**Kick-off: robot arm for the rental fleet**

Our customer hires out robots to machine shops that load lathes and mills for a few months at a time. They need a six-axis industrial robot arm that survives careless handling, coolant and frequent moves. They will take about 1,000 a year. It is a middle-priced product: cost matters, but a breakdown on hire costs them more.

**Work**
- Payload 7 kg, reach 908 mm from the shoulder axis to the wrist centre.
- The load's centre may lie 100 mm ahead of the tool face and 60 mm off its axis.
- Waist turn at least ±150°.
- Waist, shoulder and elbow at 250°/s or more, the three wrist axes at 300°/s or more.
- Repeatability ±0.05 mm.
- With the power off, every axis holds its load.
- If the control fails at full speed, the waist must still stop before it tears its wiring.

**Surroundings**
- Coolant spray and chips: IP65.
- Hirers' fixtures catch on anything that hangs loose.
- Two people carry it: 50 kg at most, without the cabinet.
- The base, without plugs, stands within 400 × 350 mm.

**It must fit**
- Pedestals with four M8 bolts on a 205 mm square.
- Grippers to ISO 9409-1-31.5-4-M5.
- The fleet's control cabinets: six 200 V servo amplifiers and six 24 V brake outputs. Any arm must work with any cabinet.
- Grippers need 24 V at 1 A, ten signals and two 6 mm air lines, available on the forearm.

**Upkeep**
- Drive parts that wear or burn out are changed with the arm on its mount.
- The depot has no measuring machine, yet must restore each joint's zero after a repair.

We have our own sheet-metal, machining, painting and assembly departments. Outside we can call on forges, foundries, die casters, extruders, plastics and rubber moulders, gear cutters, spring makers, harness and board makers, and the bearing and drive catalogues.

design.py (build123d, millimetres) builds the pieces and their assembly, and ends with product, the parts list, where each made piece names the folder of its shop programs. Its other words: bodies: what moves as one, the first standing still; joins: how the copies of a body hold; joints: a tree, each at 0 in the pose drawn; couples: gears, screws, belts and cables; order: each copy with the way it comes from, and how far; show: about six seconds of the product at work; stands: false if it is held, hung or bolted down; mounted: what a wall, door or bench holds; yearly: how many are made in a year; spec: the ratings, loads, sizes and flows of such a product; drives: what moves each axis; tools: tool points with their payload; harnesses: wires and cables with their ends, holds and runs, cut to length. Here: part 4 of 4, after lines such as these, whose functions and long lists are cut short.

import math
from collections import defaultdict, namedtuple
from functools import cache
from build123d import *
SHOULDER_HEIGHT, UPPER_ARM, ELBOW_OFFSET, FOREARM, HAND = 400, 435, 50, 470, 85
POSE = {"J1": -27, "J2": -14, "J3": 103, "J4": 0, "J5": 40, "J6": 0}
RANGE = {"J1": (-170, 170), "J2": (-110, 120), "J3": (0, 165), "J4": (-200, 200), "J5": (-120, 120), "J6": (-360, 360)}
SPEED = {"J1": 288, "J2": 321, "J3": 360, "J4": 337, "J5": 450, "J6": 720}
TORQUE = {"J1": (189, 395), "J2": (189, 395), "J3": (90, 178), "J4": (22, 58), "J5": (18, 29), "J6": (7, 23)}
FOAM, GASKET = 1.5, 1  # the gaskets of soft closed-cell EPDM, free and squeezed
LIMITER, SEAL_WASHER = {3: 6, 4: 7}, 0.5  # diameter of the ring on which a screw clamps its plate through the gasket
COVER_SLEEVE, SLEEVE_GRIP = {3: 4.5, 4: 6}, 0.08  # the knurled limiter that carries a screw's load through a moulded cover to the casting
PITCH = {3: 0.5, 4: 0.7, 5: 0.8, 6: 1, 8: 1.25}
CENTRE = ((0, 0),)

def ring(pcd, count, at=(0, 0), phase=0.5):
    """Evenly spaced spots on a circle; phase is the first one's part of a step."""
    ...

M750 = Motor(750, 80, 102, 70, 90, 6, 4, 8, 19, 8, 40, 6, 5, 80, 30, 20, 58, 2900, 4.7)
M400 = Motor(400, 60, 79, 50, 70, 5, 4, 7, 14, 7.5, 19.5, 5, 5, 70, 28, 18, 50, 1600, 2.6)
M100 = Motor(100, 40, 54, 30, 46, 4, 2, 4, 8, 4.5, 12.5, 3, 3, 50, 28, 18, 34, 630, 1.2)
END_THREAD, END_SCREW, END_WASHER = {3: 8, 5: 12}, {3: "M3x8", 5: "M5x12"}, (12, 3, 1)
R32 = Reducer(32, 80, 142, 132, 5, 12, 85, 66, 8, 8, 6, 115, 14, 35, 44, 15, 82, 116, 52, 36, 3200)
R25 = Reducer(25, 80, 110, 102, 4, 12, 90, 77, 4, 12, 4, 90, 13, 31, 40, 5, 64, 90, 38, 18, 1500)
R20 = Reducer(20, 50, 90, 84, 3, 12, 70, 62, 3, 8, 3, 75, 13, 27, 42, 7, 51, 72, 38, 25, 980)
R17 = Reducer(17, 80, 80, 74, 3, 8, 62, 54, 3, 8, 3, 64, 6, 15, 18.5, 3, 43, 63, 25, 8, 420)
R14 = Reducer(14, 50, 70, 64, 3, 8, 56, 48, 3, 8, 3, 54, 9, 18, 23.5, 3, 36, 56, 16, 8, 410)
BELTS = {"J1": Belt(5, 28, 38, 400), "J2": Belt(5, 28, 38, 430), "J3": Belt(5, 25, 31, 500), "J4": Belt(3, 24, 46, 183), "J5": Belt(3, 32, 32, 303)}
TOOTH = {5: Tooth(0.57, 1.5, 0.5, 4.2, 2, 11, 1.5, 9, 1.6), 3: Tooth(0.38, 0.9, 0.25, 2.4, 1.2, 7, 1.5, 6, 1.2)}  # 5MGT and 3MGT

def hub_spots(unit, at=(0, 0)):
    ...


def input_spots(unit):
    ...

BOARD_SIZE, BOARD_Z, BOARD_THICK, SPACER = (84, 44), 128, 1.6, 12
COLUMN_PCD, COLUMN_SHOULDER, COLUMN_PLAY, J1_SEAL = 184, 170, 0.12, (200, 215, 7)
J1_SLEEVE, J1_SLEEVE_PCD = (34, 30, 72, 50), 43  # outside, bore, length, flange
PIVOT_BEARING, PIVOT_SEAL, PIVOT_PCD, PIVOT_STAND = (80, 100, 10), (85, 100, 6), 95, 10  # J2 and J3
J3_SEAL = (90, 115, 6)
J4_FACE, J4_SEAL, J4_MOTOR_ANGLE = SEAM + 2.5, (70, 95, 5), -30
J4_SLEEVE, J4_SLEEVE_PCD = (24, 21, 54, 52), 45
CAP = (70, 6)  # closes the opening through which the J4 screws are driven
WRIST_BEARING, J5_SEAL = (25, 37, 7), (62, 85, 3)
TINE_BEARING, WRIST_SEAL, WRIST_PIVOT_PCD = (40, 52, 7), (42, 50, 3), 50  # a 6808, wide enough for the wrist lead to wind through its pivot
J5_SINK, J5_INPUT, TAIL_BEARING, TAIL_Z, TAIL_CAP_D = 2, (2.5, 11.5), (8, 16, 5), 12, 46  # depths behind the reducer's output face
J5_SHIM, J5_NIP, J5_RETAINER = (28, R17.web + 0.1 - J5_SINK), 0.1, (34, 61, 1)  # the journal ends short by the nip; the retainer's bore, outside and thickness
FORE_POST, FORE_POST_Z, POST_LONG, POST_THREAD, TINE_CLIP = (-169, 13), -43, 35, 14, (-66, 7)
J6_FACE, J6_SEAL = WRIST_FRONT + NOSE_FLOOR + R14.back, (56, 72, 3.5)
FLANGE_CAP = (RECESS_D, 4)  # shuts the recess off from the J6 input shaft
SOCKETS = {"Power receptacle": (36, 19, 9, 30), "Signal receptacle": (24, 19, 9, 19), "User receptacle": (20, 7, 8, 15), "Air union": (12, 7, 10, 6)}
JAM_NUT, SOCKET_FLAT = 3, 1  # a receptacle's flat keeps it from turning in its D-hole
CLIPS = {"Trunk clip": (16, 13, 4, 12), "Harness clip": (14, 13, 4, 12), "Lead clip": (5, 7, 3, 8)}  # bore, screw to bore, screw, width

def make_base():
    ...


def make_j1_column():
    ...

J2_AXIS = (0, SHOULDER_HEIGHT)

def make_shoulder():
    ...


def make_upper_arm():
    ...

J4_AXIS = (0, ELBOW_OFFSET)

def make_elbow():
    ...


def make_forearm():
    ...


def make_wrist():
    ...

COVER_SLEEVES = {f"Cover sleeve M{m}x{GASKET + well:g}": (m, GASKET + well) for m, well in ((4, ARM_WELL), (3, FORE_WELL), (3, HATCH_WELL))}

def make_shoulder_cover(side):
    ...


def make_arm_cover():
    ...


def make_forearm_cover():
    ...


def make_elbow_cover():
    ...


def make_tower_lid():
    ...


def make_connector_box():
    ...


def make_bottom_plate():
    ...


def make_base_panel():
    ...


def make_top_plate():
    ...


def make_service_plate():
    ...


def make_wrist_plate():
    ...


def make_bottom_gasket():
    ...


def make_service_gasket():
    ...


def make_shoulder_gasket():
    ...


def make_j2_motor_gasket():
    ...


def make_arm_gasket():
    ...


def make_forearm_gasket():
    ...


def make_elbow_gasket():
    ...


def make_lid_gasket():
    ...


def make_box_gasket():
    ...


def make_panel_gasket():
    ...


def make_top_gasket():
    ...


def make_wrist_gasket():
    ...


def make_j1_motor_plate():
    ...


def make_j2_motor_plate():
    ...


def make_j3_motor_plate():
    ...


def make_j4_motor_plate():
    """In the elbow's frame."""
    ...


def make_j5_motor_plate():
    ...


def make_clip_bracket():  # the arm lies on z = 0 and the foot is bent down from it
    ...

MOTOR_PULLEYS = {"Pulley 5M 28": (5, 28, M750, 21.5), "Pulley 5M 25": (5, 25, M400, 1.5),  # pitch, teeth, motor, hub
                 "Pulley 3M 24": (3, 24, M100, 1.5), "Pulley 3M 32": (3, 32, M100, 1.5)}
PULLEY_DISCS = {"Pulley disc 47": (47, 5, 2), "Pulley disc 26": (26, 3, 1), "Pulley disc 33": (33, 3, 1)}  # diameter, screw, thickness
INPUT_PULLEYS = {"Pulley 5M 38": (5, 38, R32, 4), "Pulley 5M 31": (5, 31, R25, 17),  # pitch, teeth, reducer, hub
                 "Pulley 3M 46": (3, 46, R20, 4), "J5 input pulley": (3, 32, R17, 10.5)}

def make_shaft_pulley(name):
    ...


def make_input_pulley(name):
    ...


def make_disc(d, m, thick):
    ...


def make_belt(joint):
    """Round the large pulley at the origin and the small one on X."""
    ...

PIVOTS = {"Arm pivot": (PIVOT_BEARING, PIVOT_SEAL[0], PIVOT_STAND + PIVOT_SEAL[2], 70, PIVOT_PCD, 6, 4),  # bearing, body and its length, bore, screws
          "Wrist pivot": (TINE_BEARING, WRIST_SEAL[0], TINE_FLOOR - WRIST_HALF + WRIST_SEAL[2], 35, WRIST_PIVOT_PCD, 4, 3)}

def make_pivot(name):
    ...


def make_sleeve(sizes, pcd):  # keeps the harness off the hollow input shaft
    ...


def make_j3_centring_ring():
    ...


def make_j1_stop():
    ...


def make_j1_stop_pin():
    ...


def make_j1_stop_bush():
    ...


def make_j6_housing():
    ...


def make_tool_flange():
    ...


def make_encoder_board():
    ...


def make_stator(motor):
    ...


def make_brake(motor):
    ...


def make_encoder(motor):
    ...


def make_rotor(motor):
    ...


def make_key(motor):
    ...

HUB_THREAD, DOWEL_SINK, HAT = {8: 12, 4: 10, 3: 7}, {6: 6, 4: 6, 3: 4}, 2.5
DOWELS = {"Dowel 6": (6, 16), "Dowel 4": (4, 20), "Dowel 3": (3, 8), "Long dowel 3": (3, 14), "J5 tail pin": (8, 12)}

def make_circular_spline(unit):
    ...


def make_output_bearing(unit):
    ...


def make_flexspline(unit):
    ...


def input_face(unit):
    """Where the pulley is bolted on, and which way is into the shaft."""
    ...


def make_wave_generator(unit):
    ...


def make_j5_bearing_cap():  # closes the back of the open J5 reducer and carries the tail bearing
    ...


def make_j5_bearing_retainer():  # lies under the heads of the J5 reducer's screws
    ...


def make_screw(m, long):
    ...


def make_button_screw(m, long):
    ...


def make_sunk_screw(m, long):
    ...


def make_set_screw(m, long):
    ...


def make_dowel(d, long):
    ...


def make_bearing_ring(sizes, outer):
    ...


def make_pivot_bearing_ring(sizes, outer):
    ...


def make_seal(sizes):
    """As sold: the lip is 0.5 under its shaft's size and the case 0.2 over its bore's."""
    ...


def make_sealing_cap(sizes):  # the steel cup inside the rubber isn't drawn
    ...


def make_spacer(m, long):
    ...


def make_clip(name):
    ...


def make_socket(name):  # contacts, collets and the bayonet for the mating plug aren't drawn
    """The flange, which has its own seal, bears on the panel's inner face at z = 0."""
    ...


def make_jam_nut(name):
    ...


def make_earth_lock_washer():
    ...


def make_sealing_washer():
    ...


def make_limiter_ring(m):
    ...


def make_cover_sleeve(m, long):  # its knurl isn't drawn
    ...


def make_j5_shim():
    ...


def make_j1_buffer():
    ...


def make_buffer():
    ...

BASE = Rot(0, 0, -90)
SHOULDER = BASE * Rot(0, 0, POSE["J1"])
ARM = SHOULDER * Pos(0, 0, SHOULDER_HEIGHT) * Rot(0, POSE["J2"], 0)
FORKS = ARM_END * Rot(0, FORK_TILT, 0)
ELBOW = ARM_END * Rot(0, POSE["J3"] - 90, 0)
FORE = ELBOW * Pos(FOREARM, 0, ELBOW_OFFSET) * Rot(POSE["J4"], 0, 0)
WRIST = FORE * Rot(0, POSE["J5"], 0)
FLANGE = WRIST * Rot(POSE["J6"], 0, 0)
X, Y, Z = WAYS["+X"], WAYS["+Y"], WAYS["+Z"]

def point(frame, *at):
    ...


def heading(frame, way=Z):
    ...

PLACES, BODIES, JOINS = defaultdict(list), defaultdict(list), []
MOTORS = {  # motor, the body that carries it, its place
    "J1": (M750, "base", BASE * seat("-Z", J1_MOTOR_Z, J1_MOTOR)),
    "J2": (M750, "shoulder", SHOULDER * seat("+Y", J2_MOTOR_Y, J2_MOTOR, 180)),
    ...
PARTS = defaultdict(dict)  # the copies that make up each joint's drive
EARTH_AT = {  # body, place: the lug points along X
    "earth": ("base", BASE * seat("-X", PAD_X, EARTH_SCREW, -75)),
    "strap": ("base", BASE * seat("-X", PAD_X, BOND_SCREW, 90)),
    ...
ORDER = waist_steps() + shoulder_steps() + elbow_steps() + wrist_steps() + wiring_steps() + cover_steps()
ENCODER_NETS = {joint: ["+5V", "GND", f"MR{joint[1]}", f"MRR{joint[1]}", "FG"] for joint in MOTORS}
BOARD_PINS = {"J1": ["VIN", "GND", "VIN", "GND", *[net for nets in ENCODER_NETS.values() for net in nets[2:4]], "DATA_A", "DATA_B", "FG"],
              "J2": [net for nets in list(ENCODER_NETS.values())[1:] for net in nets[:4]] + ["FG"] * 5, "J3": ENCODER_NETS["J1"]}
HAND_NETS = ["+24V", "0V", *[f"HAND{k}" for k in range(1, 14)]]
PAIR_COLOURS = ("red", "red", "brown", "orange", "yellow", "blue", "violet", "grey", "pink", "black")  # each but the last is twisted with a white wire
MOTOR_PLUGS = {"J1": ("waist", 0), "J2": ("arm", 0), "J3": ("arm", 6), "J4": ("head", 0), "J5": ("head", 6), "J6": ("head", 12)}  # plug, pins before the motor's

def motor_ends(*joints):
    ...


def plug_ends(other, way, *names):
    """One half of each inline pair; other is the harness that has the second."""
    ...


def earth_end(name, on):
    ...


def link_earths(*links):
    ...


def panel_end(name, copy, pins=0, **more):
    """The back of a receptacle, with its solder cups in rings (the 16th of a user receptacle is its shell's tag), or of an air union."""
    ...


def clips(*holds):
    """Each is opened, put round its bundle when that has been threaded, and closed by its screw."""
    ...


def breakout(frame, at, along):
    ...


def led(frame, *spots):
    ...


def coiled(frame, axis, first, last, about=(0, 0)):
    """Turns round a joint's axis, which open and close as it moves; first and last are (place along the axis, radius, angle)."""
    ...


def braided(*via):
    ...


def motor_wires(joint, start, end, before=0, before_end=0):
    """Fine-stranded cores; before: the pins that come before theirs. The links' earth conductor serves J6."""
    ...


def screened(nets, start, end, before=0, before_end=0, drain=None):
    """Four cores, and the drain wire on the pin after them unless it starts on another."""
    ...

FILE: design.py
def hand_wires(socket, plugs):
    """From a user receptacle to the plugs of the four hand cables."""
    pins = [f"{plug}.{pin + 1}" for plug in plugs for pin in range(20 // len(plugs))]
    return ([[net, f"{socket}.{k + 1}", pins[k + k // 4], "AWG26 flex grey", 1 if k < 2 else 0.1] for k, net in enumerate(HAND_NETS)]
            + [["FG", f"{socket}.16", pin, "AWG28 flex black"] for pin in pins[4::5]])


BONDED = ("base", "shoulder", "upper arm", "elbow", "forearm")
LAID_AFTER = f"Earth screw M4x8-{len(EARTH_AT) - 1}"
HARNESSES = [{
    "name": "Trunk",
    "after": LAID_AFTER,
    "ends": {
        **motor_ends("J2", "J3", "J4", "J5"),
        **plug_ends("Power inlet", "+Z", "arm", "head"), **plug_ends("Hand inlet", "+Z", "hand"),
        **plug_ends("Hand outlet", "+Z", "hand A", "hand B"), **plug_ends("Wrist lead", "+Z", "J6 motor", "J6 encoder"),
        **{f"air in {k}": panel_end("Air union", k) for k in (1, 2)},
        **{f"air out {k}": panel_end("Air union", k + 2, after="@top plate") for k in (1, 2)},
        **link_earths(*BONDED),
        "encoders": {"board": "Encoder board-1", "ref": "J2"},
    },
    "holds": {
        **clips("base", "cheek", "beam", "fork", "head", "post"),
        "box": breakout(BASE, (-126, 0, 36), (1, 0, -0.5)),
        "brake": {"tie": PARTS["J4"]["brake"], **breakout(MOTORS["J4"][2], (9, 23, -72), Z)},
        "roll": {"tie": PARTS["J4"]["stator"], **breakout(MOTORS["J4"][2], (9, 23, -42), Z)},
    },
    "runs": [
        ["arm plug", 46, "box"],
        ["head plug", 44, "box"],
        ["hand plug", 80, "box"],
        ["encoders", 120, *led(BASE, (-166, 0, 104), (-160, 8, 62)), "box"],
        ["air in 1", 80, "box"],
        ["air in 2", 80, "box"],
        ["box", 60, *led(BASE, (-142, 14, 42)), "base earth"],
        braided("box", 48, "base"),
        braided("base", 565, *led(BASE, (-30, 0, 13), (0, 0, 40)), *led(SHOULDER, (0, 0, 110), (6, -6, 165), (38, -36, 212), (57, -70, 255), (56, -85, 295)), "cheek"),
        ["cheek", 150, *led(SHOULDER, (44, -94, 346), (24, -98, 338), (14, -92, 300)), "motor2"],
        ["cheek", 150, *led(SHOULDER, (46, -102, 350), (32, -116, 330), (22, -100, 292)), "encoder2"],
        ["cheek", 95, *led(SHOULDER, (42, -92, 350), (18, -92, 340)), "shoulder earth"],
        braided("cheek", 430, *led(SHOULDER, (60, -98, 368)), *coiled(SHOULDER, "Y", (-110, 60, 10), (-108, 40, 170), J2_AXIS),
                *coiled(ARM, "Y", (-80, 22, 230), (-30, 28, 320)), "beam"),
        braided("beam", 335, *led(ARM, (-12, 10, 115)), *led(FORKS, (25, -5, -275), (8, -44, -228), (0, -66, -195), (0, -82, -150)), "fork"),
        ["fork", 55, *led(FORKS, (9, -84, -84)), "upper arm earth"],
        ["fork", 145, *led(FORKS, (12, -86, -86), (30, -86, -100), (20, -78, -152)), "motor3"],
        ["fork", 150, *led(FORKS, (-14, -84, -86), (-34, -84, -102), (-20, -76, -152)), "encoder3"],
        braided("fork", 260, *led(FORKS, (0, -91, -70), (0, -93, -35), (0, -75, -5)), *led(ELBOW, (0, -35, 0)), "head"),
        ["head", 150, *led(ELBOW, (-36, 0, 36), (-50, -2, 18), (-62, 4, -8)), "elbow earth"],
        braided("head", 208, *led(ELBOW, (-18, 7, 46), (20, 10, 60), (70, 20, 58), (120, 34, 54)), "brake", 30, "roll"),
        ["roll", 90, *led(ELBOW, (203, 40, 70), (184, 35, 82)), "motor4"],
        ["roll", 135, *led(ELBOW, (205, 42, 72), (180, 38, 90), (148, 33, 78)), "encoder4"],
        braided("head", 535, *led(ELBOW, (-26, -4, 54)), *coiled(ELBOW, "X", (0, 36, 110), (185, 22, -230), J4_AXIS),
                *led(ELBOW, (225, 0, ELBOW_OFFSET)), "post"),
        ["post", 120, *led(FORE, (-146, 16, -14), (-150, 40, -8), (-152, 52, -10)), "forearm earth"],
        ["post", 65, "air out 1"],
        ["post", 65, "air out 2"],
        ["post", 43, "hand A plug"],
        ["post", 43, "hand B plug"],
        ["post", 95, *led(FORE, (-140, -6, -20), (-116, -12, -40)), "motor5"],
        ["post", 105, *led(FORE, (-140, -22, -18), (-118, -38, -37)), "encoder5"],
        ["post", 80, *led(FORE, (-145, -26, 20)), "J6 motor plug"],
        ["post", 80, *led(FORE, (-143, -26, 12)), "J6 encoder plug"],
    ],
    "wires": [wire for joint, (plug, before) in list(MOTOR_PLUGS.items())[1:]
              for wire in motor_wires(joint, f"{plug} plug", "J6 motor plug" if joint == "J6" else f"motor{joint[1]}", before)]
    + [["PE", f"{inner} earth.1", f"{outer} earth.1", "AWG16 PTFE flex green-yellow"] for inner, outer in zip(BONDED, BONDED[1:])]
    + [["PE", "forearm earth.1", "J6 motor plug.4", "AWG20 PTFE flex green-yellow"]],
    "cables": [*[{"kind": "torsion-rated soft PU hose 6x4", "d": 6, "from": f"air in {k}", "to": f"air out {k}"} for k in (1, 2)],
               *[screened(ENCODER_NETS[f"J{k}"], "encoders", "J6 encoder plug" if k == 6 else f"encoder{k}", 4 * (k - 2), drain=19 + k) for k in range(2, 7)],
               *[screened(HAND_NETS[4 * k:], "hand plug", f"hand {'AB'[k // 2]} plug", 5 * k, 5 * (k % 2)) for k in range(4)]],
}, {
    "name": "Waist lead",
    "after": LAID_AFTER,
    "ends": {**motor_ends("J1"), **plug_ends("Power inlet", "+Z", "waist"), "board": {"board": "Encoder board-1", "ref": "J3"}},
    "holds": {**clips("pad"), "tower": breakout(BASE, (-34, -100, 180), Y)},
    "runs": [
        ["waist plug", 100, *led(BASE, (-133, 24, 125), (-133, 18, 155)), "pad"],
        ["board", 90, *led(BASE, (-164, -10, 150), (-147, 16, 164)), "pad"],
        braided("pad", 145, *led(BASE, (-131, -24, 168), (-115, -32, 168), (-70, -66, 172)), "tower"),
        ["tower", 85, *led(BASE, (-26, -130, 184), (-15, -142, 200)), "motor1"],
        ["tower", 100, *led(BASE, (-26, -140, 184), (0, -146, 196)), "encoder1"],
    ],
    "wires": motor_wires("J1", "waist plug", "motor1"),
    "cables": [screened(ENCODER_NETS["J1"], "board", "encoder1")],
}, {
    "name": "Wrist lead",
    "after": LAID_AFTER,
    "ends": {**motor_ends("J6"), **plug_ends("Trunk", "-Z", "J6 motor", "J6 encoder"), **link_earths("wrist")},
    "holds": clips("tine", "wrist"),
    "runs": [
        ["J6 motor plug", 60, *led(FORE, (-86, -52, 16)), "tine"],
        ["J6 encoder plug", 57, *led(FORE, (-88, -54, 14)), "tine"],
        braided("tine", 255, *led(FORE, (-38, -54, 14)), *coiled(FORE, "Y", (-56, 31, 100), (-55, 24, -10)),
                *coiled(WRIST, "Y", (-51, 16, -30), (-32, 14, -190)), *led(WRIST, (8, -25, 16), (26, -25, 0), (24, -24, -22)), "wrist"),
        ["wrist", 55, *led(WRIST, (12, 8, -31), (2, 3, -26), (-3, 10, -26), (5, 13, -30)), "wrist earth"],
        ["wrist", 57, *led(WRIST, (8, 12, -38), (-6, 6, -41)), "motor6"],
        ["wrist", 84, *led(WRIST, (2, 15, -34), (-22, 10, -38)), "encoder6"],
    ],
    "wires": [*motor_wires("J6", "J6 motor plug", "motor6"),
              ["PE", "J6 motor plug.4", "wrist earth.1", "AWG20 PTFE flex green-yellow"], ["PE", "wrist earth.1", "motor6.4", "AWG24 PTFE flex green-yellow"]],
    "cables": [{**screened(ENCODER_NETS["J6"], "J6 encoder plug", "encoder6"), "kind": "4x0.05 twisted screened robot cable", "d": 2.2}],
}, {
    "name": "Power inlet",
    "after": LAID_AFTER,
    "ends": {"power": panel_end("Power receptacle", 1, 37), "earth": earth_end("earth", "Base-1"),
             **plug_ends("Waist lead", "-Z", "waist"), **plug_ends("Trunk", "-Z", "arm", "head")},
    "holds": {"fan": breakout(BASE, (-165, 0, 72), X)},
    "runs": [["power", 16, "fan"],
             ["fan", 90, *led(BASE, (-152, 26, 80), (-138, 52, 92)), "earth"],
             ["fan", 65, *led(BASE, (-150, 18, 64), (-141, 33, 62)), "waist plug"],
             ["fan", 70, *led(BASE, (-154, 8, 88), (-144, 16, 100)), "arm plug"],
             ["fan", 70, *led(BASE, (-154, -6, 88), (-144, -11, 100)), "head plug"]],
    "wires": [["PE", "power.37", "earth.1", "AWG16 flex green-yellow"],
              *[wire for k, (joint, (plug, before)) in enumerate(MOTOR_PLUGS.items()) for wire in motor_wires(joint, "power", f"{plug} plug", 6 * k, before)]],
}, {
    "name": "Bonding strap",
    "after": LAID_AFTER,
    "ends": {"base": earth_end("strap", "Base-1"), "box": earth_end("box", "Connector box-1")},
    "runs": [["base", 130, *led(BASE, (-142, -47, 38), (-152, -46, 70), (-164, -46, 100)), "box"]],
    "wires": [["PE", "base.1", "box.1", "AWG16 flex green-yellow"]],
}, {
    "name": "Signal inlet",
    "after": LAID_AFTER,
    "ends": {"signal": panel_end("Signal receptacle", 1, 19), "board": {"board": "Encoder board-1", "ref": "J1"}},
    "runs": [{"via": ["signal", 95, *led(BASE, (-165, 48, 125)), "board"], "cover": "twisted"}],
    "wires": [[net, f"signal.{k + 1}", f"board.{k + 1}", f"AWG26 flex {'white' if k % 2 else PAIR_COLOURS[k // 2]}", 0.3 if k < 4 else 0.02] for k, net in enumerate(BOARD_PINS["J1"])],
}, {
    "name": "Hand inlet",
    "after": LAID_AFTER,
    "ends": {"user": panel_end("User receptacle", 1, 16), **plug_ends("Trunk", "-Z", "hand")},
    "runs": [["user", 85, *led(BASE, (-166, -42, 128)), "hand plug"]],
    "wires": hand_wires("user", ["hand plug"]),
}, {
    "name": "Hand outlet",
    "after": LAID_AFTER,
    "ends": {"user": panel_end("User receptacle", 2, 16), **plug_ends("Trunk", "-Z", "hand A", "hand B")},
    "runs": [["user", 115, *led(FORE, (-116, 22, 28), (-138, 34, 22), (-142, 45, 13)), "hand A plug"],
             ["user", 130, *led(FORE, (-120, 22, 32), (-148, 34, 22), (-150, 48, 6)), "hand B plug"]],
    "wires": hand_wires("user", ["hand A plug", "hand B plug"]),
}]


# ================================================================ parts list
WHITE_PAINT, WHITE_PLASTIC = "#e9ecee paint", "#e9ecee plastic"


def made(material, finish, *names):
    return {name: {"folder": name.lower().replace(" ", "_"), "material": material, "finish": finish} for name in names}


def thread(d, start, end, spots=CENTRE, male=False, pitch=None):
    return [{"male": male, "d": d, "pitch": pitch or PITCH[d], "from": [u, v, start], "to": [u, v, end]} for u, v in spots]


def motor_pieces(motor):
    name = f"AC servo motor {motor.watts} W 200 V {motor.amps} A, 3000 rpm rated and 6700 at most, {motor.side} mm flange, shaft ordered {motor.shaft} x {motor.reach} with keyway and tapped end, with 24 V brake and battery-less absolute encoder"
    shares = {"stator": (0.52, "black paint"), "rotor": (0.22, "steel"), "brake": (0.22, "dark grey paint"), "encoder": (0.04, "black plastic")}
    end = thread(motor.end, motor.reach, motor.reach - END_THREAD[motor.end])
    pieces = {f"Motor {motor.watts} W {part}": {"bought": name, "material": "steel", "finish": finish, "grams": round(share * motor.grams), "threads": end * (part == "rotor")}
              for part, (share, finish) in shares.items()}
    return {**pieces, f"Key {motor.key}": {"bought": f"parallel key DIN 6885 B {motor.key} x {motor.key} x {motor.reach - motor.collar:g}", "material": "steel", "finish": "steel"}}


def reducer_pieces(unit):
    face, way = input_face(unit)
    parts = {
        "circular spline": (0.37, thread(unit.hub_screw, 0, HUB_THREAD[unit.hub_screw], hub_spots(unit)) + thread(3, 0, 6, ring(J4_SLEEVE_PCD, 4)) * (unit is R20)),
        "output bearing": (0.17, thread(unit.screw, unit.back - HAT, unit.front, ring(unit.pcd, unit.screws, phase=0)) * (unit is R32)),
        "flexspline": (0.3, []),
        "wave generator": (0.16, thread(3, face, face + 7 * way, input_spots(unit)) * (unit is not R14)),
    }
    kind = {R17: "flat open type", R14: "high-torque type with a keyed Oldham input hub"}.get(unit, "sealed, with input bearings")
    name = f"strain wave reducer unit size {unit.size}, {unit.ratio}:1, {kind}, with crossed-roller output bearing"
    return {f"Reducer {unit.size} {part}": {"bought": name, "material": "steel", "finish": "steel", "grams": round(share * unit.grams), "threads": threads}
            for part, (share, threads) in parts.items()}


def standard_pieces():
    """Cap screws are class 12.9, button screws 10.9."""
    pieces = {}
    for name in PLACES:
        kind, _, size = name.rpartition(" ")
        if norm := {"Screw": "ISO4762", "Earth screw": "ISO4762", "Button screw": "ISO7380", "Patch screw": "ISO7380", "Wedge screw": "ISO10642", "Set screw": "ISO4026"}.get(kind):
            pieces[name] = {"bought": f"{norm} {size}", "finish": "blackened steel" if name.startswith(("Screw", "Button screw M4", "Set screw M6")) else "zinc steel"}
    for name, (d, long) in DOWELS.items():
        pieces[name] = {"bought": f"ISO2338 {d}x{long}"}
    for m, outside in LIMITER.items():
        pieces[f"Limiter ring M{m}"] = {"bought": f"spacer washer {m + 0.2} x {outside} x {GASKET}", "material": "stainless steel 304", "finish": "steel"}
    for name, (m, long) in COVER_SLEEVES.items():
        pieces[name] = {"bought": f"knurled compression limiter {m + 0.3} x {COVER_SLEEVE[m]} x {long:g}", "material": "brass", "finish": "brass"}
    for name, (d, width) in {"Sealing cap": CAP, "Flange cap": FLANGE_CAP}.items():
        pieces[name] = {"bought": f"sealing cap {d} x {width}, steel cup with NBR coat", "material": "rubber NBR", "finish": "light grey rubber"}
    for m, long in ((3, SPACER), (4, POST_LONG)):
        pieces[f"Spacer M{m}x{long}"] = {"bought": f"hexagon spacer M{m} x {long}, male-female", "material": "brass", "finish": "brass",
                                         "threads": thread(m, 0, -6, male=True) + thread(m, long, long - 8)}
    for joint, belt in BELTS.items():
        pieces[f"{joint} belt"] = {"bought": f"toothed belt GT3 {belt.length}-{belt.pitch}MGT-{TOOTH[belt.pitch].belt}, glass cord", "material": "rubber CR", "finish": "black rubber"}
    seals = {"J1 seal": J1_SEAL, "Pivot seal": PIVOT_SEAL, "J3 seal": J3_SEAL, "J4 seal": J4_SEAL, "J5 seal": J5_SEAL, "Wrist seal": WRIST_SEAL, "J6 seal": J6_SEAL}
    for name, (bore, outside, width) in seals.items():
        pieces[name] = {"bought": f"radial shaft seal {bore} x {outside} x {width} NBR", "material": "rubber NBR", "finish": "black rubber"}
    for name, (bore, _, m, width) in CLIPS.items():
        pieces[name] = {"bought": f"cable P-clip {bore} mm, {width} wide, for M{m}", "material": "PA6", "finish": "white plastic"}
    ratings = {"Power receptacle": "circular panel receptacle 37-pin 250 V 13 A IP67", "Signal receptacle": "circular panel receptacle 19-pin 60 V 3 A IP67",
               "User receptacle": "circular panel receptacle 15-pin 60 V 2 A IP67", "Air union": "push-in bulkhead union for 6 mm tube"}
    for name, (d, out, _, _) in SOCKETS.items():
        metal = {"material": "aluminium", "finish": "nickel"}
        pieces[name] = {"bought": ratings[name], **metal, "threads": thread(d, 0, out, male=True, pitch=1)}
        pieces[f"{name} nut"] = {"bought": f"panel nut M{d} x 1", **metal, "threads": thread(d, 0, JAM_NUT, pitch=1)}
    return pieces


PIECES = {
    # the castings are solution treated and aged to T6 before they are machined
    **made("aluminium A356", WHITE_PAINT, "Base", "Shoulder", "Upper arm", "Elbow", "Forearm", "Wrist"),
    **made("aluminium A356", "aluminium", "J1 column"),  # its seal track is nickel plated
    **made("aluminium 6061-T6", WHITE_PAINT, "J6 housing"),
    **made("aluminium 6061-T6", "anodised aluminium", *PIVOTS, *MOTOR_PULLEYS, *INPUT_PULLEYS, "J3 centring ring", "J5 bearing cap"),
    **made("structural steel S355", "blackened steel", "J1 stop pin"),
    **made("steel C45", "nickel", "Tool flange"),
    **made("alloy steel 42CrMo4", "blackened steel", "J1 stop", "J1 stop bush"),  # from quenched and tempered bar
    **made("acetal (POM)", "white plastic", "J1 sleeve", "J4 sleeve"),
    **made("PC-ABS V0", WHITE_PLASTIC, "Shoulder cover", "J2 motor cover", "Arm cover", "Forearm cover", "Elbow cover", "Tower lid"),
    **made("aluminium A356", "#1c2630 paint", "Connector box"),
    **made("aluminium 5052-H32", WHITE_PAINT, "Base panel", "Top plate", "Service plate", "Wrist plate"),
    **made("steel DC01", "zinc steel", "Bottom plate", "J5 bearing retainer", *PULLEY_DISCS),
    **made("mild steel S235", "zinc steel", *[f"{joint} motor plate" for joint in BELTS], "Clip bracket"),
    **made("foam", "grey foam", *[f"{name} gasket" for name in ("Arm", "Forearm", "Elbow", "Service", "Top", "Wrist")]),
    **made("foam", "white foam", "Shoulder gasket", "J2 motor gasket"),
    **made("foam", "black foam", "Lid gasket", "Box gasket", "Panel gasket", "Bottom gasket"),
    **made("FR4", "green", "Encoder board"),
    **{name: piece for motor in (M750, M400, M100) for name, piece in motor_pieces(motor).items()},
    **{name: piece for unit in (R32, R25, R20, R17, R14) for name, piece in reducer_pieces(unit).items()},
    **{f"Pivot bearing {half} ring": {"bought": "ball bearing 6816-2RS C3 80 x 100 x 10", "material": "steel", "finish": "steel", "grams": grams} for half, grams in (("outer", 95), ("inner", 55))},
    **{f"Tine bearing {half} ring": {"bought": "ball bearing 6808-2RS C3 40 x 52 x 7", "material": "steel", "finish": "steel", "grams": grams} for half, grams in (("outer", 21), ("inner", 12))},
    **{f"Wrist bearing {half} ring": {"bought": "BEARING 6805"} for half in ("outer", "inner")},  # the sealed kind, 6805-2RS
    **{f"Tail bearing {half} ring": {"bought": "BEARING 688"} for half in ("outer", "inner")},  # the sealed kind, 688-2RS
    "Shaft end washer": {"bought": "large washer 3.2 x 12 x 1", "material": "steel", "finish": "zinc steel"},
    "J5 shim": {"bought": f"shim washer {WRIST_BEARING[0]} x {J5_SHIM[0]} x {J5_SHIM[1]:g}, hardened and ground", "material": "steel", "finish": "steel"},
    "Sealing washer": {"bought": "NYLON M3"},
    "Earth lock washer": {"bought": "toothed lock washer DIN 6798 A 4.3", "material": "spring steel", "finish": "zinc steel"},
    "J1 buffer": {"bought": "urethane sleeve 15.5 x 19 x 18", "material": "TPU", "finish": "dark grey plastic"},
    **{name: {"bought": "urethane stop block 24 x 24 x 14, 95 Shore A, with a steel bush for its screw", "material": "TPU", "finish": finish}
       for name, finish in (("J2 buffer", "dark grey plastic"), ("J3 buffer", "light grey plastic"))},
    **standard_pieces(),
}

# ================================================================ joints and drives
LINKS = ["base", "shoulder", "upper arm", "elbow", "forearm", "wrist", "flange"]
AXES = {  # a point in the reducer, the direction, the input's turns for one of the joint
    "J1": (BASE * Pos(0, 0, 70), Z, R32.ratio + 1), "J2": (ARM * Pos(0, 88, 0), Y, R32.ratio + 1), "J3": (ELBOW * Pos(0, 45, 0), Y, -R25.ratio),
    "J4": (FORE * Pos(-200, 0, 0), X, R20.ratio + 1), "J5": (WRIST * Pos(0, 32, 0), Y, -R17.ratio), "J6": (FLANGE * Pos(61, 0, 0), X, R14.ratio + 1),
}
JOINTS, COUPLES, DRIVES = [], [], []
for (joint, (frame, way, ratio)), carrier, link in zip(AXES.items(), LINKS, LINKS[1:]):
    hinge, parts = {"type": "hinge", "on": carrier, "at": point(frame), "axis": heading(frame, way)}, PARTS[joint]
    JOINTS.append({"name": joint, "moves": link, **hinge, "range": [end - POSE[joint] for end in RANGE[joint]]})
    JOINTS.append({"name": f"{joint} rotor", "moves": f"{joint} rotor", **hinge, "at": point(MOTORS[joint][2])})
    COUPLES.append({"follows": f"{joint} input" if joint in BELTS else f"{joint} rotor", "drive": joint, "ratio": ratio, "unit": True,
                    "between": [parts["wave generator"], parts["circular spline" if ratio > 0 else "flexspline"]]})
    if joint in BELTS:
        JOINTS.append({"name": f"{joint} input", "moves": f"{joint} input", **hinge})
        COUPLES.append({"follows": f"{joint} rotor", "drive": f"{joint} input", "between": [parts["rotor pulley"], parts["input pulley"]], "belt": f"{joint} belt-1"})
    DRIVES.append({"joint": joint, "by": [parts["stator"], parts["rotor"]], "rated": TORQUE[joint][0], "peak": TORQUE[joint][1], "speed": SPEED[joint], "brake": True})


def go(seconds, *angles):
    return {"move": {joint: angle - POSE[joint] for joint, angle in zip(POSE, angles)}, "seconds": seconds}


def copies(name, shape):
    return [at * shape for at in PLACES[name]]


if __name__ == "__main__":
    assembly = Compound(children=[
        *copies("Base", make_base()),  # Base
        *copies("J1 motor plate", make_j1_motor_plate()),  # J1 motor plate
        *copies("Motor 750 W stator", make_stator(M750)),  # Motor 750 W stator
        *copies("Motor 750 W rotor", make_rotor(M750)),  # Motor 750 W rotor
        *copies("Motor 750 W brake", make_brake(M750)),  # Motor 750 W brake
        *copies("Motor 750 W encoder", make_encoder(M750)),  # Motor 750 W encoder
        *copies("Screw M6x14", make_screw(6, 14)),  # Screw M6x14
        *copies("Pulley 5M 28", make_shaft_pulley("Pulley 5M 28")),  # Pulley 5M 28
        *copies("Key 6", make_key(M750)),  # Key 6
        *copies("Pulley disc 47", make_disc(*PULLEY_DISCS["Pulley disc 47"])),  # Pulley disc 47
        *copies("Button screw M5x12", make_button_screw(5, 12)),  # Button screw M5x12
        *copies("J1 stop bush", make_j1_stop_bush()),  # J1 stop bush
        *copies("J1 stop pin", make_j1_stop_pin()),  # J1 stop pin
        *copies("Screw M5x14", make_screw(5, 14)),  # Screw M5x14
        *copies("J1 seal", make_seal(J1_SEAL)),  # J1 seal
        *copies("Shoulder", make_shoulder()),  # Shoulder
        *copies("J2 motor plate", make_j2_motor_plate()),  # J2 motor plate
        *copies("J2 buffer", make_buffer()),  # J2 buffer

        *copies("Set screw M6x6", make_set_screw(6, 6)),  # Set screw M6x6
        *copies("Screw M8x10", make_screw(8, 10)),  # Screw M8x10
        *copies("Screw M4x10", make_screw(4, 10)),  # Screw M4x10
        *copies("J1 column", make_j1_column()),  # J1 column
        *copies("Reducer 32 flexspline", make_flexspline(R32)),  # Reducer 32 flexspline
        *copies("Reducer 32 output bearing", make_output_bearing(R32)),  # Reducer 32 output bearing
        *copies("Reducer 32 circular spline", make_circular_spline(R32)),  # Reducer 32 circular spline
        *copies("Reducer 32 wave generator", make_wave_generator(R32)),  # Reducer 32 wave generator
        *copies("Dowel 6", make_dowel(*DOWELS["Dowel 6"])),  # Dowel 6
        *copies("Screw M8x20", make_screw(8, 20)),  # Screw M8x20
        *copies("J1 sleeve", make_sleeve(J1_SLEEVE, J1_SLEEVE_PCD)),  # J1 sleeve
        *copies("Screw M3x8", make_screw(3, 8)),  # Screw M3x8
        *copies("Screw M6x25", make_screw(6, 25)),  # Screw M6x25
        *copies("J1 stop", make_j1_stop()),  # J1 stop
        *copies("Screw M6x30", make_screw(6, 30)),  # Screw M6x30
        *copies("J1 buffer", make_j1_buffer()),  # J1 buffer
        *copies("Screw M5x20", make_screw(5, 20)),  # Screw M5x20
        *copies("Pulley 5M 38", make_input_pulley("Pulley 5M 38")),  # Pulley 5M 38
        *copies("Screw M3x16", make_screw(3, 16)),  # Screw M3x16
        *copies("J1 belt", make_belt("J1")),  # J1 belt
        *copies("Pivot seal", make_seal(PIVOT_SEAL)),  # Pivot seal
        *copies("Upper arm", make_upper_arm()),  # Upper arm
        *copies("Pivot bearing outer ring", make_pivot_bearing_ring(PIVOT_BEARING, outer=True)),  # Pivot bearing outer ring
        *copies("Pivot bearing inner ring", make_pivot_bearing_ring(PIVOT_BEARING, outer=False)),  # Pivot bearing inner ring
        *copies("J3 motor plate", make_j3_motor_plate()),  # J3 motor plate
        *copies("Motor 400 W stator", make_stator(M400)),  # Motor 400 W stator
        *copies("Motor 400 W rotor", make_rotor(M400)),  # Motor 400 W rotor
        *copies("Motor 400 W brake", make_brake(M400)),  # Motor 400 W brake
        *copies("Motor 400 W encoder", make_encoder(M400)),  # Motor 400 W encoder
        *copies("Screw M5x12", make_screw(5, 12)),  # Screw M5x12
        *copies("Pulley 5M 25", make_shaft_pulley("Pulley 5M 25")),  # Pulley 5M 25
        *copies("Key 5", make_key(M400)),  # Key 5
        *copies("Screw M4x12", make_screw(4, 12)),  # Screw M4x12
        *copies("Screw M5x30", make_screw(5, 30)),  # Screw M5x30
        *copies("Spacer M4x35", make_spacer(4, 35)),  # Spacer M4x35
        *copies("Arm pivot", make_pivot("Arm pivot")),  # Arm pivot
        *copies("J2 belt", make_belt("J2")),  # J2 belt
        *copies("Elbow", make_elbow()),  # Elbow
        *copies("Reducer 25 flexspline", make_flexspline(R25)),  # Reducer 25 flexspline
        *copies("Reducer 25 output bearing", make_output_bearing(R25)),  # Reducer 25 output bearing
        *copies("Reducer 25 circular spline", make_circular_spline(R25)),  # Reducer 25 circular spline
        *copies("Reducer 25 wave generator", make_wave_generator(R25)),  # Reducer 25 wave generator
        *copies("Screw M4x25", make_screw(4, 25)),  # Screw M4x25
        *copies("J3 seal", make_seal(J3_SEAL)),  # J3 seal
        *copies("Reducer 20 flexspline", make_flexspline(R20)),  # Reducer 20 flexspline
        *copies("Reducer 20 output bearing", make_output_bearing(R20)),  # Reducer 20 output bearing
        *copies("Reducer 20 circular spline", make_circular_spline(R20)),  # Reducer 20 circular spline
        *copies("Reducer 20 wave generator", make_wave_generator(R20)),  # Reducer 20 wave generator
        *copies("J4 sleeve", make_sleeve(J4_SLEEVE, J4_SLEEVE_PCD)),  # J4 sleeve
        *copies("Pulley 3M 46", make_input_pulley("Pulley 3M 46")),  # Pulley 3M 46
        *copies("Wedge screw M5x12", make_sunk_screw(5, 12)),  # Wedge screw M5x12
        *copies("Clip bracket", make_clip_bracket()),  # Clip bracket
        *copies("Screw M3x20", make_screw(3, 20)),  # Screw M3x20
        *copies("J4 seal", make_seal(J4_SEAL)),  # J4 seal
        *copies("Screw M3x6", make_screw(3, 6)),  # Screw M3x6
        *copies("Spacer M3x12", make_spacer(3, 12)),  # Spacer M3x12
        *copies("J4 motor plate", make_j4_motor_plate()),  # J4 motor plate
        *copies("Motor 100 W stator", make_stator(M100)),  # Motor 100 W stator
        *copies("Motor 100 W rotor", make_rotor(M100)),  # Motor 100 W rotor
        *copies("Motor 100 W brake", make_brake(M100)),  # Motor 100 W brake
        *copies("Motor 100 W encoder", make_encoder(M100)),  # Motor 100 W encoder
        *copies("Screw M4x8", make_screw(4, 8)),  # Screw M4x8
        *copies("Pulley 3M 24", make_shaft_pulley("Pulley 3M 24")),  # Pulley 3M 24
        *copies("Key 3", make_key(M100)),  # Key 3
        *copies("Pulley disc 26", make_disc(*PULLEY_DISCS["Pulley disc 26"])),  # Pulley disc 26
        *copies("J4 belt", make_belt("J4")),  # J4 belt
        *copies("J3 buffer", make_buffer()),  # J3 buffer
        *copies("J3 centring ring", make_j3_centring_ring()),  # J3 centring ring
        *copies("Screw M3x10", make_screw(3, 10)),  # Screw M3x10
        *copies("Dowel 4", make_dowel(*DOWELS["Dowel 4"])),  # Dowel 4
        *copies("Screw M4x16", make_screw(4, 16)),  # Screw M4x16
        *copies("Pulley 5M 31", make_input_pulley("Pulley 5M 31")),  # Pulley 5M 31
        *copies("Screw M3x30", make_screw(3, 30)),  # Screw M3x30
        *copies("J3 belt", make_belt("J3")),  # J3 belt
        *copies("Forearm", make_forearm()),  # Forearm
        *copies("Dowel 3", make_dowel(*DOWELS["Dowel 3"])),  # Dowel 3
        *copies("Screw M3x12", make_screw(3, 12)),  # Screw M3x12
        *copies("Sealing cap", make_sealing_cap(CAP)),  # Sealing cap
        *copies("J5 motor plate", make_j5_motor_plate()),  # J5 motor plate
        *copies("Pulley 3M 32", make_shaft_pulley("Pulley 3M 32")),  # Pulley 3M 32
        *copies("Pulley disc 33", make_disc(*PULLEY_DISCS["Pulley disc 33"])),  # Pulley disc 33
        *copies("Wrist", make_wrist()),  # Wrist
        *copies("Wrist bearing outer ring", make_bearing_ring(WRIST_BEARING, outer=True)),  # Wrist bearing outer ring
        *copies("Wrist bearing inner ring", make_bearing_ring(WRIST_BEARING, outer=False)),  # Wrist bearing inner ring
        *copies("Reducer 17 flexspline", make_flexspline(R17)),  # Reducer 17 flexspline
        *copies("Reducer 17 output bearing", make_output_bearing(R17)),  # Reducer 17 output bearing
        *copies("Reducer 17 circular spline", make_circular_spline(R17)),  # Reducer 17 circular spline
        *copies("Reducer 17 wave generator", make_wave_generator(R17)),  # Reducer 17 wave generator
        *copies("J5 tail pin", make_dowel(*DOWELS["J5 tail pin"])),  # J5 tail pin
        *copies("J5 bearing cap", make_j5_bearing_cap()),  # J5 bearing cap
        *copies("Tail bearing outer ring", make_bearing_ring(TAIL_BEARING, outer=True)),  # Tail bearing outer ring
        *copies("Tail bearing inner ring", make_bearing_ring(TAIL_BEARING, outer=False)),  # Tail bearing inner ring
        *copies("Button screw M3x16", make_button_screw(3, 16)),  # Button screw M3x16
        *copies("J5 seal", make_seal(J5_SEAL)),  # J5 seal
        *copies("Wrist seal", make_seal(WRIST_SEAL)),  # Wrist seal
        *copies("Tine bearing outer ring", make_pivot_bearing_ring(TINE_BEARING, outer=True)),  # Tine bearing outer ring
        *copies("Tine bearing inner ring", make_pivot_bearing_ring(TINE_BEARING, outer=False)),  # Tine bearing inner ring
        *copies("J5 shim", make_j5_shim()),  # J5 shim
        *copies("J5 bearing retainer", make_j5_bearing_retainer()),  # J5 bearing retainer
        *copies("J6 housing", make_j6_housing()),  # J6 housing
        *copies("Reducer 14 flexspline", make_flexspline(R14)),  # Reducer 14 flexspline
        *copies("Reducer 14 output bearing", make_output_bearing(R14)),  # Reducer 14 output bearing
        *copies("Reducer 14 circular spline", make_circular_spline(R14)),  # Reducer 14 circular spline
        *copies("Reducer 14 wave generator", make_wave_generator(R14)),  # Reducer 14 wave generator
        *copies("Shaft end washer", make_disc(*END_WASHER)),  # Shaft end washer
        *copies("J6 seal", make_seal(J6_SEAL)),  # J6 seal
        *copies("Tool flange", make_tool_flange()),  # Tool flange
        *copies("Flange cap", make_sealing_cap(FLANGE_CAP)),  # Flange cap
        *copies("Wrist pivot", make_pivot("Wrist pivot")),  # Wrist pivot
        *copies("Long dowel 3", make_dowel(*DOWELS["Long dowel 3"])),  # Long dowel 3
        *copies("J5 input pulley", make_input_pulley("J5 input pulley")),  # J5 input pulley
        *copies("J5 belt", make_belt("J5")),  # J5 belt
        *copies("Screw M3x4", make_screw(3, 4)),  # Screw M3x4
        *copies("Encoder board", make_encoder_board()),  # Encoder board
        *copies("Earth lock washer", make_earth_lock_washer()),  # Earth lock washer
        *copies("Earth screw M4x8", make_screw(4, 8)),  # Earth screw M4x8
        *copies("Trunk clip", make_clip("Trunk clip")),  # Trunk clip
        *copies("Harness clip", make_clip("Harness clip")),  # Harness clip
        *copies("Lead clip", make_clip("Lead clip")),  # Lead clip
        *copies("Box gasket", make_box_gasket()),  # Box gasket
        *copies("Connector box", make_connector_box()),  # Connector box
        *copies("Power receptacle", make_socket("Power receptacle")),  # Power receptacle
        *copies("Power receptacle nut", make_jam_nut("Power receptacle")),  # Power receptacle nut
        *copies("Signal receptacle", make_socket("Signal receptacle")),  # Signal receptacle
        *copies("Signal receptacle nut", make_jam_nut("Signal receptacle")),  # Signal receptacle nut
        *copies("User receptacle", make_socket("User receptacle")),  # User receptacle
        *copies("User receptacle nut", make_jam_nut("User receptacle")),  # User receptacle nut
        *copies("Air union", make_socket("Air union")),  # Air union
        *copies("Air union nut", make_jam_nut("Air union")),  # Air union nut
        *copies("Top gasket", make_top_gasket()),  # Top gasket
        *copies("Limiter ring M4", make_limiter_ring(4)),  # Limiter ring M4
        *copies("Top plate", make_top_plate()),  # Top plate
        *copies("Button screw M4x10", make_button_screw(4, 10)),  # Button screw M4x10
        *copies("Bottom gasket", make_bottom_gasket()),  # Bottom gasket
        *copies("Limiter ring M3", make_limiter_ring(3)),  # Limiter ring M3
        *copies("Bottom plate", make_bottom_plate()),  # Bottom plate
        *copies("Button screw M3x6", make_button_screw(3, 6)),  # Button screw M3x6
        *copies("Panel gasket", make_panel_gasket()),  # Panel gasket
        *copies("Base panel", make_base_panel()),  # Base panel
        *copies("Lid gasket", make_lid_gasket()),  # Lid gasket
        *copies("Tower lid", make_tower_lid()),  # Tower lid
        *copies("Elbow gasket", make_elbow_gasket()),  # Elbow gasket
        *copies("Elbow cover", make_elbow_cover()),  # Elbow cover
        *copies("Service gasket", make_service_gasket()),  # Service gasket
        *copies("Service plate", make_service_plate()),  # Service plate
        *copies("Wrist gasket", make_wrist_gasket()),  # Wrist gasket
        *copies("Wrist plate", make_wrist_plate()),  # Wrist plate
        *copies("Button screw M3x8", make_button_screw(3, 8)),  # Button screw M3x8
        *copies("Shoulder gasket", make_shoulder_gasket()),  # Shoulder gasket
        *copies("Shoulder cover", make_shoulder_cover(1)),  # Shoulder cover
        *copies("J2 motor gasket", make_j2_motor_gasket()),  # J2 motor gasket
        *copies("J2 motor cover", make_shoulder_cover(-1)),  # J2 motor cover
        *copies("Patch screw M3x8", make_button_screw(3, 8)),  # Patch screw M3x8
        *copies("Cover sleeve M4x9.5", make_cover_sleeve(*COVER_SLEEVES["Cover sleeve M4x9.5"])),  # Cover sleeve M4x9.5
        *copies("Cover sleeve M3x7", make_cover_sleeve(*COVER_SLEEVES["Cover sleeve M3x7"])),  # Cover sleeve M3x7
        *copies("Cover sleeve M3x5", make_cover_sleeve(*COVER_SLEEVES["Cover sleeve M3x5"])),  # Cover sleeve M3x5
        *copies("Sealing washer", make_sealing_washer()),  # Sealing washer
        *copies("Arm gasket", make_arm_gasket()),  # Arm gasket
        *copies("Arm cover", make_arm_cover()),  # Arm cover
        *copies("Forearm gasket", make_forearm_gasket()),  # Forearm gasket
        *copies("Forearm cover", make_forearm_cover()),  # Forearm cover
    ])

product = {
    "name": "Six-axis industrial robot arm, 7 kg",
    "yearly": 1000,
    "pieces": PIECES,
    "bodies": dict(BODIES),
    "joins": JOINS,
    "joints": JOINTS,
    "couples": COUPLES,
    "drives": DRIVES,
    "tools": [{"on": "Tool flange-1", "at": point(FLANGE, HAND, 0, 0), "payload_kg": 7}],
    "harnesses": HARNESSES,
    "order": ORDER,
    "show": [go(1.2, -85, 30, 105, 0, 45, 60), go(0.6, -85, 45, 105, 0, 30, 60), go(0.7, -85, 10, 95, 0, 75, 60),
             go(1.6, 90, 15, 80, 90, -45, -150), go(0.8, 90, 45, 35, 170, -85, -310), go(1.6, *POSE.values())],
    "stands": False,
    "mounted": ["Base-1"],
    "spec": {"grams": 41000, "ip": 65, "mates": [["Tool flange-1", "PCD 31.5"], ["Base-1", "holes 205"]]},
}
